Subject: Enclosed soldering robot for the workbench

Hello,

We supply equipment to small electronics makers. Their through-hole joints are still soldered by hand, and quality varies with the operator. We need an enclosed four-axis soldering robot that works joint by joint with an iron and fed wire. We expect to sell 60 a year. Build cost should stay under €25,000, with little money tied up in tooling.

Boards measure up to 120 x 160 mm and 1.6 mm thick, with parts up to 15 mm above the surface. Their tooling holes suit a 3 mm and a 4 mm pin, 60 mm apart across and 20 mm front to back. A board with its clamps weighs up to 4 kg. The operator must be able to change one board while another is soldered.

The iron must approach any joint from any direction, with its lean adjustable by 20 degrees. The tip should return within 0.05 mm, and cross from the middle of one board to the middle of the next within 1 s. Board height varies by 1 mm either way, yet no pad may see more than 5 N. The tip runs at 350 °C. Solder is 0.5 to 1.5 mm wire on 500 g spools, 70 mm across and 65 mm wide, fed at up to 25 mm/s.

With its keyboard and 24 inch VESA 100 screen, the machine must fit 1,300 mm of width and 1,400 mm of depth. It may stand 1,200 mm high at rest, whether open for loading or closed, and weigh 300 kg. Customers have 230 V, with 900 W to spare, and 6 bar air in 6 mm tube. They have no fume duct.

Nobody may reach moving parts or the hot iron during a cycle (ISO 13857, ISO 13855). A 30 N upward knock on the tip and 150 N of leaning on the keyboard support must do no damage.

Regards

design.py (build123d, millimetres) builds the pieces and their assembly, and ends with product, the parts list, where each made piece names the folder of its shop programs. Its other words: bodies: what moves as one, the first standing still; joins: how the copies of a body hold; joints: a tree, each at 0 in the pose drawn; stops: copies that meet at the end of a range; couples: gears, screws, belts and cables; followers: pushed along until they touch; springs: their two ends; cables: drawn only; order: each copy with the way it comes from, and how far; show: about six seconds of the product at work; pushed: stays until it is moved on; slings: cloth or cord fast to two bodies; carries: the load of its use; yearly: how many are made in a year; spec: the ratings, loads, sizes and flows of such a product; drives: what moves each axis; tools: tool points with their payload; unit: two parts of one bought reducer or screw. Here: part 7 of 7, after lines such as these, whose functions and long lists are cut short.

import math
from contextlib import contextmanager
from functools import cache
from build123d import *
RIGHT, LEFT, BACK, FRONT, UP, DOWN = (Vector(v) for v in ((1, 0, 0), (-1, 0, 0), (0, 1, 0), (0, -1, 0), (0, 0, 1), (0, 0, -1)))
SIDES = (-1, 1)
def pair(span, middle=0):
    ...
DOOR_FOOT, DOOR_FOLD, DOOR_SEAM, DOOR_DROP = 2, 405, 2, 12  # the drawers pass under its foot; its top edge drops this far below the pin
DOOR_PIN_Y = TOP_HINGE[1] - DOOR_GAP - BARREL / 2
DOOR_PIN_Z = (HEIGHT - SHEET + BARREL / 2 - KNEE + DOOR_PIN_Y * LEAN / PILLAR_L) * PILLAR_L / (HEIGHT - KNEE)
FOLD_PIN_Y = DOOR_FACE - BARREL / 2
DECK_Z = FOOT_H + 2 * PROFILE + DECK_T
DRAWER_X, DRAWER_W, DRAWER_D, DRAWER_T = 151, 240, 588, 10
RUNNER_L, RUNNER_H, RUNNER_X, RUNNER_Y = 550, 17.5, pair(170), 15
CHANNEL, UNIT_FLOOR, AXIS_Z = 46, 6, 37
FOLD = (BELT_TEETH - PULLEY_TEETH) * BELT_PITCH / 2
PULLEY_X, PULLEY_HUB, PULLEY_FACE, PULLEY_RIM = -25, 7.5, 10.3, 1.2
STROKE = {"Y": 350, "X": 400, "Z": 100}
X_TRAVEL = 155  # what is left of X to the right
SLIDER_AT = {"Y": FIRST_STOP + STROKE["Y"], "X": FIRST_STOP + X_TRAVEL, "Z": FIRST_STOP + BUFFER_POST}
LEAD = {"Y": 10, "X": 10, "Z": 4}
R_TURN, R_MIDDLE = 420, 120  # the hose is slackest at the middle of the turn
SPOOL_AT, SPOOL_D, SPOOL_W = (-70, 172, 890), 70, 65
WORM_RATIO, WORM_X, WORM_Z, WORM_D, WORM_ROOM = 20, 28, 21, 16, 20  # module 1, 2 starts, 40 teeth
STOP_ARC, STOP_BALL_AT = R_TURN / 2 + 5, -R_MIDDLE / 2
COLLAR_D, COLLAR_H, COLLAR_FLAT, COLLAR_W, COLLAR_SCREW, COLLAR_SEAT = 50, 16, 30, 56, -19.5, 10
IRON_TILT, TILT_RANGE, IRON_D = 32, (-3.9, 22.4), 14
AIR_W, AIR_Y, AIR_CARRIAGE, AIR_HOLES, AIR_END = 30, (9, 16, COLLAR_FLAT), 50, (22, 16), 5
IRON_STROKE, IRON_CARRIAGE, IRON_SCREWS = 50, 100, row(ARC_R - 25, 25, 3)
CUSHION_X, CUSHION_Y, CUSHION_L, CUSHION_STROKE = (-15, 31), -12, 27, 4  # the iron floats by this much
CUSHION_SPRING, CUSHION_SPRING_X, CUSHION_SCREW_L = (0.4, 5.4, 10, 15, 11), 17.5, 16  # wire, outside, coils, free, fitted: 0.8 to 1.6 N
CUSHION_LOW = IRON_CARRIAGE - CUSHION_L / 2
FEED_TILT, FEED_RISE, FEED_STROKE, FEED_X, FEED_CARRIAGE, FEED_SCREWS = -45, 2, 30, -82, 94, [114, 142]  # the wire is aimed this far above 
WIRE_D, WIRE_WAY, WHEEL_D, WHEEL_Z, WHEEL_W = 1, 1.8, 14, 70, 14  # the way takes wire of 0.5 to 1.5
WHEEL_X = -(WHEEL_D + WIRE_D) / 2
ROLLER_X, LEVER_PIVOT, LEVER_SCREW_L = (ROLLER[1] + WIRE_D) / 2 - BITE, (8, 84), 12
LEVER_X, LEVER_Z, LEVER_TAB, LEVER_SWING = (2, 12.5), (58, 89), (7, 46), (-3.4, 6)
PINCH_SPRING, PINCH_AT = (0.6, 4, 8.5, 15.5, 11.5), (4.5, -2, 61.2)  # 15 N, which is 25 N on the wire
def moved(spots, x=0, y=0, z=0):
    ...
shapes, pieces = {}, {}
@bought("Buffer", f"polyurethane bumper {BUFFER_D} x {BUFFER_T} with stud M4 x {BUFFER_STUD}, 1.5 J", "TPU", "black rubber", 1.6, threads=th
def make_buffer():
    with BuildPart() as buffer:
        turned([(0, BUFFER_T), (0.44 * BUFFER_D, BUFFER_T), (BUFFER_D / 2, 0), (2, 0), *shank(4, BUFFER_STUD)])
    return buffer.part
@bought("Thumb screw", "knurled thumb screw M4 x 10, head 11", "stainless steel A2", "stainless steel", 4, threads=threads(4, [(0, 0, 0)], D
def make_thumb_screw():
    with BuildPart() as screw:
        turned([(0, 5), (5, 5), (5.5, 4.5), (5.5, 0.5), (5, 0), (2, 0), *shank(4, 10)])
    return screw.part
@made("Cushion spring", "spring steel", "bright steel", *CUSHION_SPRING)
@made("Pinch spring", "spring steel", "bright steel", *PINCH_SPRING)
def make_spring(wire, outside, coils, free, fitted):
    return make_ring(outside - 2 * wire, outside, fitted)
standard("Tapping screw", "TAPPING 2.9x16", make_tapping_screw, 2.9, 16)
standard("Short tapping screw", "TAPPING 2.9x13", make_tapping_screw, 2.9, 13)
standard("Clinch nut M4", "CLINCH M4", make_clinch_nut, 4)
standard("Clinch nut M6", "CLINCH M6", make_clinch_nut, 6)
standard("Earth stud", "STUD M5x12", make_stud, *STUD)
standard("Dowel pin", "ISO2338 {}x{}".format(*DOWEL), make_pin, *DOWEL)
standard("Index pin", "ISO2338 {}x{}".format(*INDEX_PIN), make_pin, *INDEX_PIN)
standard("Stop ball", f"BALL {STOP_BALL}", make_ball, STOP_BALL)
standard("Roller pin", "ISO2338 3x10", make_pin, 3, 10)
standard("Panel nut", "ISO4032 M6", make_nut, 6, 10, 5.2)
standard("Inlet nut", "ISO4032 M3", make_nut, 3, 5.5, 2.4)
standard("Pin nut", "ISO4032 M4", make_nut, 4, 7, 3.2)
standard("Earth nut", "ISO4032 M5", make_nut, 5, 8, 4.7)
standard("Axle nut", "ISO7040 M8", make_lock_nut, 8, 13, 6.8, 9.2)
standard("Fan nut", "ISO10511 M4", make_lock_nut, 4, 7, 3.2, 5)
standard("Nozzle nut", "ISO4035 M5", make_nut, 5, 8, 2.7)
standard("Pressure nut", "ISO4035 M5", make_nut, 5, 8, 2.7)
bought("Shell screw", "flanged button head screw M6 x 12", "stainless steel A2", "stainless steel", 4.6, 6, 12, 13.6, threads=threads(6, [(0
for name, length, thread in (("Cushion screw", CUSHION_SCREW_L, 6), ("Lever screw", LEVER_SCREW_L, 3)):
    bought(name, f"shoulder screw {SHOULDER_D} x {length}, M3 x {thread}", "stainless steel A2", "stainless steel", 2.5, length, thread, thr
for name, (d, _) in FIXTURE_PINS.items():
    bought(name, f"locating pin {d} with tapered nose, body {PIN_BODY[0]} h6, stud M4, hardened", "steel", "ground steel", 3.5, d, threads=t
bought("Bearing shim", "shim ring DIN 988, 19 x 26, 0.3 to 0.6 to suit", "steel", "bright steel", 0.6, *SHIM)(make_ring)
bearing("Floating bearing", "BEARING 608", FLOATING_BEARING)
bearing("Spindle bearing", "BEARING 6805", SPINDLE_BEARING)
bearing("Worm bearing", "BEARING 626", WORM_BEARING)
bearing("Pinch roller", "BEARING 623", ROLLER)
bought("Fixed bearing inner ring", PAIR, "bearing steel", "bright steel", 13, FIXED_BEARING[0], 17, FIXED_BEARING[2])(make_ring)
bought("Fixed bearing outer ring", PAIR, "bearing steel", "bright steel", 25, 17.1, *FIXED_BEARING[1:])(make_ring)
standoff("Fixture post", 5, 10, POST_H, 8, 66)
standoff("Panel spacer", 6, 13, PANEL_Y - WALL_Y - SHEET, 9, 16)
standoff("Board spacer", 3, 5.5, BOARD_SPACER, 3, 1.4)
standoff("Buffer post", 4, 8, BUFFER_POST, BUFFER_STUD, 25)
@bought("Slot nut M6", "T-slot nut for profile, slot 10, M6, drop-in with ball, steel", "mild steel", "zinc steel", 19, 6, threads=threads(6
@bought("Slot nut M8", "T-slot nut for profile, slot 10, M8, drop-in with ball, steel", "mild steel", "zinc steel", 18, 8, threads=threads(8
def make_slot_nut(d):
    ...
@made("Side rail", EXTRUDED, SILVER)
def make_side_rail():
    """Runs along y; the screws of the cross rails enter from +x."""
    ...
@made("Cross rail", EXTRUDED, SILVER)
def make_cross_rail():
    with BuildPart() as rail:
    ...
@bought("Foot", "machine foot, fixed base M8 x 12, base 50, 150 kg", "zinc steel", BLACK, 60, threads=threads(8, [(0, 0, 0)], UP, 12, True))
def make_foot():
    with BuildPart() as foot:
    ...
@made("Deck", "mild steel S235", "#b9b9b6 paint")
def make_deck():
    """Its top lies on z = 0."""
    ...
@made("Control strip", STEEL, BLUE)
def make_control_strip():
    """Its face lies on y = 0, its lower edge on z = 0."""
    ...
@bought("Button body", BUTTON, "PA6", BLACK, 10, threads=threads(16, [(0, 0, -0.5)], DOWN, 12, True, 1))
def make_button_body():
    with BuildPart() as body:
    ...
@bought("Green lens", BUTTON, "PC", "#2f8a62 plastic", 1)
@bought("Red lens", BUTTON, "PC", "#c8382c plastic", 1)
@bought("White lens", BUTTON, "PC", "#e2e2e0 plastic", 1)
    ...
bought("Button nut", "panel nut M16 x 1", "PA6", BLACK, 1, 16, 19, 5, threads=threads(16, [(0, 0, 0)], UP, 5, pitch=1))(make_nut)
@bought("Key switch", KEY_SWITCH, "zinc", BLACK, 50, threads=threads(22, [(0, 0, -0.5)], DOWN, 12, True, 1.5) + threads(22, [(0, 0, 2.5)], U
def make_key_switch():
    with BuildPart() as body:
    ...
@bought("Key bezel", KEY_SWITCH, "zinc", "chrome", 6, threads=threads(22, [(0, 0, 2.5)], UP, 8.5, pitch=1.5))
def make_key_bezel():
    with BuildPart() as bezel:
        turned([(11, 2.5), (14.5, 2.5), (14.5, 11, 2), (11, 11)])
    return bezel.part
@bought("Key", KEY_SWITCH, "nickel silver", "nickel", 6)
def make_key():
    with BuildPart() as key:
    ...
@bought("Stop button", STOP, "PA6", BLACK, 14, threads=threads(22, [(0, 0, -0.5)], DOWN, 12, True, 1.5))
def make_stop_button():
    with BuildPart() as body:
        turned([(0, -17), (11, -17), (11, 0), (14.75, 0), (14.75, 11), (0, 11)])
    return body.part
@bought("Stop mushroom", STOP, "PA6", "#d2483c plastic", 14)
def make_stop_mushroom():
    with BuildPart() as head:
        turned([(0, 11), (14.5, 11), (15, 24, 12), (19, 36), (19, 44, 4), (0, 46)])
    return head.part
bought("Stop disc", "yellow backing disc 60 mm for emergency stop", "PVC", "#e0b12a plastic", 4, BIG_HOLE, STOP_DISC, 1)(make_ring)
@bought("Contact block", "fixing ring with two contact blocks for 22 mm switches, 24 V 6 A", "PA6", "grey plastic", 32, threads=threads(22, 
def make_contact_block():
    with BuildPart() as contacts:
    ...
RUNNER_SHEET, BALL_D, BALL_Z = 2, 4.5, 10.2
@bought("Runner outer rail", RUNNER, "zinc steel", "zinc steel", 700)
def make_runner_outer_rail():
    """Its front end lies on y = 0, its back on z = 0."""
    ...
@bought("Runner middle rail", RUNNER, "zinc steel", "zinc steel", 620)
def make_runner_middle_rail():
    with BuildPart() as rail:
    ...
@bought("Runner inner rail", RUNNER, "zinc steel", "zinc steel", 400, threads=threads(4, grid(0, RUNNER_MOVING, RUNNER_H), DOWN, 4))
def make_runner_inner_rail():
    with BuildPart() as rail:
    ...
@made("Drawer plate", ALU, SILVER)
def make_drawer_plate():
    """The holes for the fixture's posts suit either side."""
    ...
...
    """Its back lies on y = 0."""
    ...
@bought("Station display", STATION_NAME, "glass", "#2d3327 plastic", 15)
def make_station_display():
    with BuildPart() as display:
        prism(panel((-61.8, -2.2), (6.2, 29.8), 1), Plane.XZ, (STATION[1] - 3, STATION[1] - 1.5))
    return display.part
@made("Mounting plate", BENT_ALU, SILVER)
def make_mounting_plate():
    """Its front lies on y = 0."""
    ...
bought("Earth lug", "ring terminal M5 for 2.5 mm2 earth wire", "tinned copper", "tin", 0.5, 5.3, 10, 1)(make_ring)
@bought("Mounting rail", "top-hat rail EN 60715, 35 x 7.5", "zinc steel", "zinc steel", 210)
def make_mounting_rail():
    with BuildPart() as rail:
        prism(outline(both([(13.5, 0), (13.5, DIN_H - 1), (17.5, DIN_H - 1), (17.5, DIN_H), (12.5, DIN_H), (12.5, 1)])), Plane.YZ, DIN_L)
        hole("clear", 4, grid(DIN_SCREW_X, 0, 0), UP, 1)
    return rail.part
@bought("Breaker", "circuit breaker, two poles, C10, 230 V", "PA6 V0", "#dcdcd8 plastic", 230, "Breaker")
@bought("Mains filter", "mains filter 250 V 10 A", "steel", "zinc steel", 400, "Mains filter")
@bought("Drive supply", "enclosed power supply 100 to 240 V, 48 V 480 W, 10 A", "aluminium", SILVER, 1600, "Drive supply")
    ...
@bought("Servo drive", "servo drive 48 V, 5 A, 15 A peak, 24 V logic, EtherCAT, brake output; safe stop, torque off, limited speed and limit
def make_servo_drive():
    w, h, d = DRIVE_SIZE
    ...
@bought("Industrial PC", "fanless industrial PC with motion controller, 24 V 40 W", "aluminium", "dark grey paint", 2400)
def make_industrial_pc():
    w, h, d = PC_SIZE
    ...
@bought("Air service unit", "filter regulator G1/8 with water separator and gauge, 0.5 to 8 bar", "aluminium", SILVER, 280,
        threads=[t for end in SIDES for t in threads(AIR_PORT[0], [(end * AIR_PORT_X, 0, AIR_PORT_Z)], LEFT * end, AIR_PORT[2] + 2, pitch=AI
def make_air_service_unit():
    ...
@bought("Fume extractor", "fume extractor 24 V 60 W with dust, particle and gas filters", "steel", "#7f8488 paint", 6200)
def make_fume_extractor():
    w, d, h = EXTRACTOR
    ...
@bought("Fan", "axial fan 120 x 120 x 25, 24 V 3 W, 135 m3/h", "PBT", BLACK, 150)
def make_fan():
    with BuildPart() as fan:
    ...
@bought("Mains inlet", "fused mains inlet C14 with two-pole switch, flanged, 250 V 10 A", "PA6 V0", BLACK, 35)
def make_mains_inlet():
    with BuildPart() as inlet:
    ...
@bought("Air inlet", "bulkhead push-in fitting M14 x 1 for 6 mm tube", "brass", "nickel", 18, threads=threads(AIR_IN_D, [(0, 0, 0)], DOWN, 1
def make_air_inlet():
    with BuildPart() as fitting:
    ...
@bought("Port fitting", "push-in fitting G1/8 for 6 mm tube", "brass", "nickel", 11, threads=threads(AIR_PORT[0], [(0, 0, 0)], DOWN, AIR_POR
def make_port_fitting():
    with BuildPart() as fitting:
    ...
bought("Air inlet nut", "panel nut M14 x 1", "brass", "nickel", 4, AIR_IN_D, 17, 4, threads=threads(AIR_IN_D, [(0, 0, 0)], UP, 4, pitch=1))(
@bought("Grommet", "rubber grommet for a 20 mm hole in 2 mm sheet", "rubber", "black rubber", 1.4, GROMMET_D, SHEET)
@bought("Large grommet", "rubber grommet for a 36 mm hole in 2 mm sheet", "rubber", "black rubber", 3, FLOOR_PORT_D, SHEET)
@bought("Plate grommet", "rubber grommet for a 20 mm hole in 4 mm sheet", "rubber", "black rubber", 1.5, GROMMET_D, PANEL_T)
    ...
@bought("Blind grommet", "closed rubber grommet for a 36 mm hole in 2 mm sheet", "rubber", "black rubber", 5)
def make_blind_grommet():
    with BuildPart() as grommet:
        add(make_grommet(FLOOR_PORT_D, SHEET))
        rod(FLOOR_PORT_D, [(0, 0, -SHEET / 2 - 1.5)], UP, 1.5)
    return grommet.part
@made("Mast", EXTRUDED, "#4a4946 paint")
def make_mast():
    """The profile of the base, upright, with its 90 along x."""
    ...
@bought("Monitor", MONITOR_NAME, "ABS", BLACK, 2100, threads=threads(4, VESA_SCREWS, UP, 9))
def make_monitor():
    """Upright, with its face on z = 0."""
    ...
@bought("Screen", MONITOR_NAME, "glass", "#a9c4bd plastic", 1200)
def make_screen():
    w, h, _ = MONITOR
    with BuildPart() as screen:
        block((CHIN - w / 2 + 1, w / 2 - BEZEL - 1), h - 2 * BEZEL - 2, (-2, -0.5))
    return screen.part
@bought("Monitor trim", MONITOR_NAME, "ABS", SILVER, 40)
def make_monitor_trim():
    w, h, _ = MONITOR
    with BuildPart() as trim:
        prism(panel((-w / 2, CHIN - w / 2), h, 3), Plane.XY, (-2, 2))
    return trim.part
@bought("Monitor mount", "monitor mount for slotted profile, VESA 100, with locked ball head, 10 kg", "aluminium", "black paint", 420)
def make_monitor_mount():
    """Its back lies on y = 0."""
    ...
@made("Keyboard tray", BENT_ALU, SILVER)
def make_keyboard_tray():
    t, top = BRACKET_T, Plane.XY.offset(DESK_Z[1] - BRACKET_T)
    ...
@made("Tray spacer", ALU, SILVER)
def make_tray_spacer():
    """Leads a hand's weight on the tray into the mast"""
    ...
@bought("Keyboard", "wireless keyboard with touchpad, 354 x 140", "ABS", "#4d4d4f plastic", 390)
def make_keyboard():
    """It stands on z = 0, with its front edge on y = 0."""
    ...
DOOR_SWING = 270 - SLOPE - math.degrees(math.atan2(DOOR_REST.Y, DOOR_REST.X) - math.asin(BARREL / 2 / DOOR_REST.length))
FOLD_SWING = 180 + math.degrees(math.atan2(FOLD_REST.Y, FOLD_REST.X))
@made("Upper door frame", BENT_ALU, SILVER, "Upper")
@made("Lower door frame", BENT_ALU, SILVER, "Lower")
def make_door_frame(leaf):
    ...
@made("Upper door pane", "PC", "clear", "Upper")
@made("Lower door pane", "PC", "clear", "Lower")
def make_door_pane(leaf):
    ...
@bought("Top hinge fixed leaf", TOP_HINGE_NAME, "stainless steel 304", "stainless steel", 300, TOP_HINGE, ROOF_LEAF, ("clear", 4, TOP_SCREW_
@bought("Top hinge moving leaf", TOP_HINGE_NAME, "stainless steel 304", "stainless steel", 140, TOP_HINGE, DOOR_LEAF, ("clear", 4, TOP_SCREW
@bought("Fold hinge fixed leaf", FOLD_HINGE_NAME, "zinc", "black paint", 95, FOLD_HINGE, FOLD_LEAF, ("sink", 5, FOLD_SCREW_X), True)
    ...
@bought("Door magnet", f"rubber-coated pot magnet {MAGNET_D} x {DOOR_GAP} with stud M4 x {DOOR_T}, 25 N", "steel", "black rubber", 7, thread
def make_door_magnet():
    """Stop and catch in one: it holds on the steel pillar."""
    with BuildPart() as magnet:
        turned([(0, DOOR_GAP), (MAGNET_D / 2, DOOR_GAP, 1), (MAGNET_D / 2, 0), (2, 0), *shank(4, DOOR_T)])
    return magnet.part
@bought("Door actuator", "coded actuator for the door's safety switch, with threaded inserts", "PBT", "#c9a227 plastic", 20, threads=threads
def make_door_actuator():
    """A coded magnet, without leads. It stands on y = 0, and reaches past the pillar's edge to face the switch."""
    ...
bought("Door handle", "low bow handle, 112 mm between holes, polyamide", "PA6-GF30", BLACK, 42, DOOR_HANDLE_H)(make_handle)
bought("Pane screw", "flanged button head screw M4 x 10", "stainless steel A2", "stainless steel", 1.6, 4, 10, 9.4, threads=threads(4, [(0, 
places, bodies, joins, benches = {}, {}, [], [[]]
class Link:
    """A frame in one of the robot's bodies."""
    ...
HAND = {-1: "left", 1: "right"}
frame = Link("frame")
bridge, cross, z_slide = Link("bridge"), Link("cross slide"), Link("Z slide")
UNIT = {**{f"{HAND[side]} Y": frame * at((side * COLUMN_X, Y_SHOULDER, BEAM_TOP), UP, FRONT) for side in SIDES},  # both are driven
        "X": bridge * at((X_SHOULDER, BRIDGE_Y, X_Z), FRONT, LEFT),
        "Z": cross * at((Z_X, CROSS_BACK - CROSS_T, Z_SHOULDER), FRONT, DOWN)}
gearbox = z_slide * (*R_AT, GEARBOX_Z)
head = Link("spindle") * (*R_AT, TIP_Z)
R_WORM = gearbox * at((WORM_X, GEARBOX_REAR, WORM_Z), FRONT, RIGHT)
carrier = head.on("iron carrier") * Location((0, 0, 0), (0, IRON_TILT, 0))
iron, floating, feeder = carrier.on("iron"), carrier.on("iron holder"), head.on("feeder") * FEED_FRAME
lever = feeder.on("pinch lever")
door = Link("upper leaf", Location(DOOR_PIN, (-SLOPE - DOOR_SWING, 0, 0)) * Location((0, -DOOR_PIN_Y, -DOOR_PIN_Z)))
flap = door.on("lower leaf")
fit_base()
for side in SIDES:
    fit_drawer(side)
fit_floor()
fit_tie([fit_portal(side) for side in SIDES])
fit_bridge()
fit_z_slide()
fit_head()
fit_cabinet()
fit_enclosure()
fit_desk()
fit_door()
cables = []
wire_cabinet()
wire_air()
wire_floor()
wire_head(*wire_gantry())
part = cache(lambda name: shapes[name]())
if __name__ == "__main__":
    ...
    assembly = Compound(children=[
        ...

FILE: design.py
        *[place * part("Feeder plate") for place in places["Feeder plate"]],  # Feeder plate
        *[place * part("Countersunk screw M3x6") for place in places["Countersunk screw M3x6"]],  # Countersunk screw M3x6
        *[place * part("Feeder slide switch") for place in places["Feeder slide switch"]],  # Feeder slide switch
        *[place * part("Feeder slide") for place in places["Feeder slide"]],  # Feeder slide
        *[place * part("Feeder carriage") for place in places["Feeder carriage"]],  # Feeder carriage
        *[place * part("Feeder arm") for place in places["Feeder arm"]],  # Feeder arm
        *[place * part("Iron slide switch") for place in places["Iron slide switch"]],  # Iron slide switch
        *[place * part("Iron slide") for place in places["Iron slide"]],  # Iron slide
        *[place * part("Iron carriage") for place in places["Iron carriage"]],  # Iron carriage
        *[place * part("Cushion block") for place in places["Cushion block"]],  # Cushion block
        *[place * part("Cushion rail") for place in places["Cushion rail"]],  # Cushion rail
        *[place * part("Cap screw M2x6") for place in places["Cap screw M2x6"]],  # Cap screw M2x6
        *[place * part("Cushion carriage") for place in places["Cushion carriage"]],  # Cushion carriage
        *[place * part("Iron holder") for place in places["Iron holder"]],  # Iron holder
        *[place * part("Cushion spring") for place in places["Cushion spring"]],  # Cushion spring
        *[place * part("Cushion screw") for place in places["Cushion screw"]],  # Cushion screw
        *[place * part("Fume tube") for place in places["Fume tube"]],  # Fume tube
        *[place * part("Iron") for place in places["Iron"]],  # Iron
        *[place * part("Iron tip") for place in places["Iron tip"]],  # Iron tip
        *[place * part("Iron grip") for place in places["Iron grip"]],  # Iron grip
        *[place * part("Set screw M4x16") for place in places["Set screw M4x16"]],  # Set screw M4x16
        *[place * part("Slide saddle") for place in places["Slide saddle"]],  # Slide saddle
        *[place * part("Box bracket") for place in places["Box bracket"]],  # Box bracket
        *[place * part("Small grommet") for place in places["Small grommet"]],  # Small grommet
        *[place * part("Board spacer") for place in places["Board spacer"]],  # Board spacer
        *[place * part("Feeder board") for place in places["Feeder board"]],  # Feeder board
        *[place * part("Cap screw M3x6") for place in places["Cap screw M3x6"]],  # Cap screw M3x6
        *[place * part("Box cover") for place in places["Box cover"]],  # Box cover
        *[place * part("Short tapping screw") for place in places["Short tapping screw"]],  # Short tapping screw
        *[place * part("Head connector") for place in places["Head connector"]],  # Head connector
        *[place * part("Hose") for place in places["Hose"]],  # Hose
        *[place * part("Partition") for place in places["Partition"]],  # Partition
        *[place * part("Clinch nut M6") for place in places["Clinch nut M6"]],  # Clinch nut M6
        *[place * part("Earth stud") for place in places["Earth stud"]],  # Earth stud
        *[place * part("Earth nut") for place in places["Earth nut"]],  # Earth nut
        *[place * part("Port grommet") for place in places["Port grommet"]],  # Port grommet
        *[place * part("Blind grommet") for place in places["Blind grommet"]],  # Blind grommet
        *[place * part("Large grommet") for place in places["Large grommet"]],  # Large grommet
        *[place * part("Rear rail") for place in places["Rear rail"]],  # Rear rail
        *[place * part("Cap screw M6x12") for place in places["Cap screw M6x12"]],  # Cap screw M6x12
        *[place * part("Soldering station") for place in places["Soldering station"]],  # Soldering station
        *[place * part("Station display") for place in places["Station display"]],  # Station display
        *[place * part("Panel spacer") for place in places["Panel spacer"]],  # Panel spacer
        *[place * part("Panel nut") for place in places["Panel nut"]],  # Panel nut
        *[place * part("Button screw M6x10") for place in places["Button screw M6x10"]],  # Button screw M6x10
        *[place * part("Y chain tray") for place in places["Y chain tray"]],  # Y chain tray
        *[place * part("Y chain bracket") for place in places["Y chain bracket"]],  # Y chain bracket
        *[place * part("Button screw M4x12") for place in places["Button screw M4x12"]],  # Button screw M4x12
        *[place * part("Y chain") for place in places["Y chain"]],  # Y chain
        *[place * part("Fume extractor") for place in places["Fume extractor"]],  # Fume extractor
        *[place * part("Mounting plate") for place in places["Mounting plate"]],  # Mounting plate
        *[place * part("Plate grommet") for place in places["Plate grommet"]],  # Plate grommet
        *[place * part("Mounting rail") for place in places["Mounting rail"]],  # Mounting rail
        *[place * part("Button screw M4x6") for place in places["Button screw M4x6"]],  # Button screw M4x6
        *[place * part("End clamp") for place in places["End clamp"]],  # End clamp
        *[place * part("Breaker") for place in places["Breaker"]],  # Breaker
        *[place * part("Mains filter") for place in places["Mains filter"]],  # Mains filter
        *[place * part("Drive supply") for place in places["Drive supply"]],  # Drive supply
        *[place * part("Control supply") for place in places["Control supply"]],  # Control supply
        *[place * part("Contactor") for place in places["Contactor"]],  # Contactor
        *[place * part("Safety relay") for place in places["Safety relay"]],  # Safety relay
        *[place * part("Terminal row") for place in places["Terminal row"]],  # Terminal row
        *[place * part("Servo drive") for place in places["Servo drive"]],  # Servo drive
        *[place * part("Industrial PC") for place in places["Industrial PC"]],  # Industrial PC
        *[place * part("Interface board") for place in places["Interface board"]],  # Interface board
        *[place * part("Left shell") for place in places["Left shell"]],  # Left shell
        *[place * part("Window rubber") for place in places["Window rubber"]],  # Window rubber
        *[place * part("Window") for place in places["Window"]],  # Window
        *[place * part("Shell screw") for place in places["Shell screw"]],  # Shell screw
        *[place * part("Roof") for place in places["Roof"]],  # Roof
        *[place * part("Hinge plate") for place in places["Hinge plate"]],  # Hinge plate
        *[place * part("Right shell") for place in places["Right shell"]],  # Right shell
        *[place * part("Air service unit") for place in places["Air service unit"]],  # Air service unit
        *[place * part("Port fitting") for place in places["Port fitting"]],  # Port fitting
        *[place * part("Air inlet") for place in places["Air inlet"]],  # Air inlet
        *[place * part("Air inlet nut") for place in places["Air inlet nut"]],  # Air inlet nut
        *[place * part("Door switch") for place in places["Door switch"]],  # Door switch
        *[place * part("Rear cover") for place in places["Rear cover"]],  # Rear cover
        *[place * part("Fan") for place in places["Fan"]],  # Fan
        *[place * part("Button screw M4x35") for place in places["Button screw M4x35"]],  # Button screw M4x35
        *[place * part("Fan nut") for place in places["Fan nut"]],  # Fan nut
        *[place * part("Mains inlet") for place in places["Mains inlet"]],  # Mains inlet
        *[place * part("Button screw M3x10") for place in places["Button screw M3x10"]],  # Button screw M3x10
        *[place * part("Inlet nut") for place in places["Inlet nut"]],  # Inlet nut
        *[place * part("Keyboard tray") for place in places["Keyboard tray"]],  # Keyboard tray
        *[place * part("Mast") for place in places["Mast"]],  # Mast
        *[place * part("Cap screw M8x90") for place in places["Cap screw M8x90"]],  # Cap screw M8x90
        *[place * part("Tray spacer") for place in places["Tray spacer"]],  # Tray spacer
        *[place * part("Cap screw M6x65") for place in places["Cap screw M6x65"]],  # Cap screw M6x65
        *[place * part("Monitor mount") for place in places["Monitor mount"]],  # Monitor mount
        *[place * part("Monitor") for place in places["Monitor"]],  # Monitor
        *[place * part("Screen") for place in places["Screen"]],  # Screen
        *[place * part("Monitor trim") for place in places["Monitor trim"]],  # Monitor trim
        *[place * part("Keyboard") for place in places["Keyboard"]],  # Keyboard
        *[place * part("Top hinge fixed leaf") for place in places["Top hinge fixed leaf"]],  # Top hinge fixed leaf
        *[place * part("Top hinge moving leaf") for place in places["Top hinge moving leaf"]],  # Top hinge moving leaf
        *[place * part("Upper door frame") for place in places["Upper door frame"]],  # Upper door frame
        *[place * part("Upper door pane") for place in places["Upper door pane"]],  # Upper door pane
        *[place * part("Pane screw") for place in places["Pane screw"]],  # Pane screw
        *[place * part("Door magnet") for place in places["Door magnet"]],  # Door magnet
        *[place * part("Fold hinge fixed leaf") for place in places["Fold hinge fixed leaf"]],  # Fold hinge fixed leaf
        *[place * part("Fold hinge moving leaf") for place in places["Fold hinge moving leaf"]],  # Fold hinge moving leaf
        *[place * part("Countersunk screw M5x12") for place in places["Countersunk screw M5x12"]],  # Countersunk screw M5x12
        *[place * part("Lower door frame") for place in places["Lower door frame"]],  # Lower door frame
        *[place * part("Lower door pane") for place in places["Lower door pane"]],  # Lower door pane
        *[place * part("Door actuator") for place in places["Door actuator"]],  # Door actuator
        *[place * part("Door handle") for place in places["Door handle"]],  # Door handle
    ])


def joint(name, kind, link, moves, spot, axis, **words):
    return {"name": name, "type": kind, "on": link.body, "moves": moves, "at": link.point(spot), "axis": link.way(axis), **words}


product = {
    "name": "Enclosed four-axis soldering robot",
    "yearly": 60,
    "pieces": pieces,
    "bodies": bodies,
    "joins": joins,
    "joints": [
        joint("Y", "slide", UNIT["right Y"], "bridge", (SLIDER_AT["Y"], 0, AXIS_Z), LEFT, range=[0, STROKE["Y"]]),  # at its front end the head is parked over the drawers' hoods
        joint("X", "slide", UNIT["X"], "cross slide", (SLIDER_AT["X"], 0, AXIS_Z), LEFT, range=[X_TRAVEL - STROKE["X"], X_TRAVEL]),
        joint("Z", "slide", UNIT["Z"], "Z slide", (SLIDER_AT["Z"], 0, AXIS_Z), LEFT, range=[-STROKE["Z"], 0], after={"Y": STROKE["Y"], "X": 100}),  # clear of hood and fixture
        joint("R", "hinge", gearbox, "spindle", (0, 0, WORM_Z), UP, range=pair(R_TURN, R_MIDDLE)),  # in front of the fixtures the controller keeps it within 45 degrees, so that the hose and a steeply tilted iron clear the shut door
        *[joint(f"{name} screw", "hinge", unit, f"{name} screw", (0, 0, AXIS_Z), RIGHT) for name, unit in UNIT.items()],
        *[joint(f"{axis} motor", "hinge", UNIT[axis], f"{axis} motor", (PULLEY_X, -FOLD, AXIS_Z), RIGHT) for axis in "XZ"],
        joint("worm", "hinge", R_WORM, "worm", (0, 0, GEARBOX_REAR), UP),
        joint("stop ball", "hinge", gearbox, "stop ball", (0, 0, 0), UP, range=pair(STOP_ARC, -STOP_BALL_AT)),
        joint("iron tilt", "hinge", head, "iron carrier", (0, COLLAR_FLAT, 0), BACK, range=list(TILT_RANGE), holds_by=["Slide saddle-1", "Curved arm-1"]),
        joint("iron", "slide", carrier, "iron", (0, AIR_Y[0], IRON_CARRIAGE), UP, range=[0, IRON_STROKE]),
        joint("cushion", "slide", iron, "iron holder", (0, CUSHION_Y, CUSHION_MIDDLE), UP, range=[0, CUSHION_STROKE], holds_by="load"),  # joints are taught 2 into it: 3 N on the pad
        joint("feeder", "slide", head, "feeder", (FEED_X, AIR_Y[0], FEED_CARRIAGE), UP, range=[0, FEED_STROKE]),
        joint("wire feed", "hinge", feeder, "feed wheel", (WHEEL_X, 0, WHEEL_Z), BACK),
        joint("pinch lever", "hinge", feeder, "pinch lever", (LEVER_PIVOT[0], 0, LEVER_PIVOT[1]), FRONT, range=list(LEVER_SWING), holds_by="load"),  # as drawn it rests on the wire
        joint("pinch roller", "hinge", lever, "pinch roller", (ROLLER_X, 0, WHEEL_Z), BACK),  # this and the spool are turned by the wire, which is listed with the cables
        joint("spool", "hinge", z_slide, "spool", SPOOL_AT, RIGHT),
        *[joint(f"{HAND[side]} {moves}", "slide", Link(on), f"{HAND[side]} {moves}", (side * DRAWER_X + x, RUNNER_Y, DECK_Z + BALL_Z), FRONT, range=[0, RUNNER_L / 2],
                after={f"{HAND[side]} runner 1": RUNNER_L / 2} if moves == "runner 2" else {})
          for side in SIDES for on, moves, x in (("frame", "runner 1", RUNNER_X[0]), ("frame", "runner 2", RUNNER_X[1]), (f"{HAND[side]} runner 1", "drawer", RUNNER_X[0]))],  # a drawer's two runners go out together, each to its own catches
        joint("door", "hinge", door.on(frame.body), door.body, (0, DOOR_PIN_Y, DOOR_PIN_Z), RIGHT, range=[0, DOOR_SWING], holds_by=["Top hinge moving leaf-1", "Top hinge fixed leaf-1"]),  # from the roof to shut
        joint("door fold", "hinge", door, flap.body, (0, FOLD_PIN_Y, DOOR_FOLD), LEFT, range=[0, FOLD_SWING], after={"door": DOOR_SWING}, holds_by=["Fold hinge moving leaf-1", "Fold hinge fixed leaf-1"]),
    ],
    "couples": [
        *[{"follows": f"{name} screw", "drive": name[-1], "ratio": 360 / LEAD[name[-1]], "between": [f"{name[-1]} ball screw-{k}", f"{name[-1]} ball nut-{k}"], "unit": True}
          for name, k in zip(UNIT, (1, 2, 1, 1))],
        *[{"follows": f"{axis} motor", "drive": f"{axis} screw", "between": [f"Pulley-{2 * k}", f"Pulley-{2 * k - 1}"], "belt": f"Belt-{k}"} for k, axis in ((1, "X"), (2, "Z"))],
        {"follows": "worm", "drive": "R", "ratio": WORM_RATIO, "between": ["Worm-1", "Worm wheel-1"], "unit": True},
    ],
    "followers": [{"joint": "stop ball", "between": ["Stop ball-1", "Spindle drum-1"], "pushed": True}],
    "stops": [{"joint": "cushion", "at": 0, "between": ["Iron holder-1", "Cushion screw-1"]},
              {"joint": "cushion", "at": CUSHION_STROKE, "between": ["Iron holder-1", "Cushion block-1"]},
              {"joint": "door", "at": 0, "between": ["Door handle-1", "Roof-1"]},
              {"joint": "door", "at": DOOR_SWING, "between": ["Door magnet-1", "Left shell-1"]},
              {"joint": "door fold", "at": 0, "between": ["Door magnet-3", "Left shell-1"]},
              {"joint": "door fold", "at": FOLD_SWING, "between": ["Lower door frame-1", "Top hinge fixed leaf-1"]}],
    "springs": [{"copy": "Cushion spring-1", "from": [floating.body, floating.point(CUSHION_SEAT)], "to": [iron.body, iron.point((CUSHION_SPRING_X, 0, CUSHION_LOW))]},
                {"copy": "Pinch spring-1", "from": [lever.body, lever.point(PINCH_AT)], "to": [feeder.body, feeder.point(*moved([PINCH_AT], PINCH_SPRING[4]))]}],
    "slings": [["X chain-1", "bridge", "cross slide"], ["Y chain-1", "frame", "bridge"], ["Hose-1", "Z slide", "spindle"]],  # the chains roll link by link, and the hose winds round the spindle
    "drives": [
        *[{"joint": "Y", "by": [f"Motor 100 W-{k}", f"Rotor 100 W-{k}"], "rated": 180, "peak": 540, "speed": 300} for k in (1, 2)],  # in step, squared by their home switches
        {"joint": "X", "by": ["Motor 100 W-3", "Rotor 100 W-3"], "rated": 180, "peak": 540, "speed": 500},
        {"joint": "Z", "by": ["Motor 100 W brake-1", "Rotor 100 W brake-1"], "rated": 450, "peak": 1350, "speed": 120, "brake": True},
        {"joint": "R", "by": ["Motor 50 W-1", "Rotor 50 W-1"], "rated": 2.2, "peak": 6.6, "speed": 800},
        {"joint": "iron", "by": ["Iron slide-1", "Iron carriage-1"], "rated": 25, "peak": 30, "speed": 300},
        {"joint": "feeder", "by": ["Feeder slide-1", "Feeder carriage-1"], "rated": 25, "peak": 30, "speed": 300},
        {"joint": "wire feed", "by": ["Feed motor-1", "Feed motor shaft-1"], "rated": 0.2, "peak": 0.4, "speed": 260},
    ],
    "tools": [{"on": "Iron tip-1", "at": head.point(), "payload_kg": 1}],
    "carries": [{"on": [f"Fixture plate-{k}"], "newtons": 50} for k in (1, 2)],
    # Mains, 230 V 10 A: inlet with fuse and switch, breaker, filter, control supply. Behind both contactors, in series: drive supply and soldering station.
    # Earth: inlet, mounting plate, terminal row; from there one wire each to the deck, the partition, both shells, the roof and the rear cover.
    # 48 V 10 A: drive supply, five servo drives (5 A, 15 A peak). Drive 1: R motor; 2: Z motor with its brake; 3: X motor; 4 and 5: right and left Y motor.
    #     Each motor's cable, 1 mm2, carries its encoder too; Z has one for each. The PC commands the drives over the bus.
    #     The encoders count turns without power, so R knows its place in the 420 degrees; it is referenced once, against the stop ball.
    # 24 V 10 A: control supply, fused terminals; then PC (and from it monitor, camera and lamp), interface board, safety relay, the drives' logic, junction box, fan and fume extractor.
    # Switched 24 V 2 A, through a pole of each contactor: the junction box's outputs (valves, feeder board with its motor).
    # 24 V 6.3 A: soldering station, head connector, iron with its sensor. Over a serial line the PC sets heat and standby, and waits for ready.
    # Safety relay, inputs on two channels: stop button, door switch, key, hold-to-run (the single white button), both drawer locks; also reset (the last white of the five) and the mirror contacts.
    #     Outputs: both contactors, dump valve, the tip cleaner's 24 V, and a yellow cable to each drive for safe stop, torque off, limited speed and limited position.
    #     It reports to the PC on the bus, and by three lines to the interface board.
    #     Key at automatic: full speed only with the door shut, which brings the actuator on its lower leaf before the switch; opening either leaf is a stop. With one drawer out, X is kept over the other; with both out, torque is off.
    #     Key at set-up, the only mode with the door open: the drives watch a limit of 10 mm/s and 20 degrees/s, and have torque only while hold-to-run is pressed; the air stays vented.
    #     Stop: the drives brake, torque goes off, the Z brake closes, both contactors and the dump valve drop. Heater and wire feed are dead, and the iron's return spring lifts it 50 off the work.
    #     Nothing comes back until reset is pressed and both mirror contacts have closed.
    # Interface board: reads four buttons, four home switches, light barrier, pressure switch and the relay's three lines; switches both locks, the tip cleaner and the buttons' lamps.
    # Junction box on the Z slide, on the bus: the two valves, and by four cores (24 V, 0 V, RS-485) the feeder board.
    #     That board's controller doses the wire by the motor's encoder, tells jam and run-out by the wire sensor, and reports the air slides' four position switches, for which X and Y wait.
    # Air, 5 bar: service unit outside, inlet, dump valve, valve block, flow controls, the two air cylinders. Fume, 40 l/min: tube at the tip, line in the hose, extractor.
    "cables": cables,
    "order": benches[0],  # screws in moving bodies are set with medium thread lock
    "show": [
        {"move": {"door": DOOR_SWING}, "seconds": 1},
        {"move": {"iron": 30, "feeder": 20, "X": 100, "Y": 170, "R": 45}, "seconds": 1.2},
        {"move": {"Z": -54}, "seconds": 0.6},
        {"move": {"iron": 0, "feeder": 0, "wire feed": 90, "spool": 25}, "seconds": 0.6},
        {"move": {"iron": 30, "feeder": 20, "Z": 0}, "seconds": 0.5},
        {"move": {"X": -190, "Y": 220, "R": -45}, "seconds": 1.1},
        {"move": {"Z": -54, "iron": 0, "feeder": 0, "wire feed": 180, "spool": 50, "right runner 1": 200, "right runner 2": 200, "right drawer": 200}, "seconds": 1},
        {"move": {"X": 0, "Y": 0, "Z": 0, "R": 0, "right runner 1": 0, "right runner 2": 0, "right drawer": 0}, "seconds": 1.2},
    ],
    "spec": {"grams": 230000, "volts": 230, "watts": 900, "hot": {"Iron tip-1": 350},
             "loads": [{"on": "Keyboard tray-1", "newtons": 150, "way": [0, 0, -1]}, {"on": "Iron tip-1", "newtons": 30, "way": [0, 0, 1]}]},
}
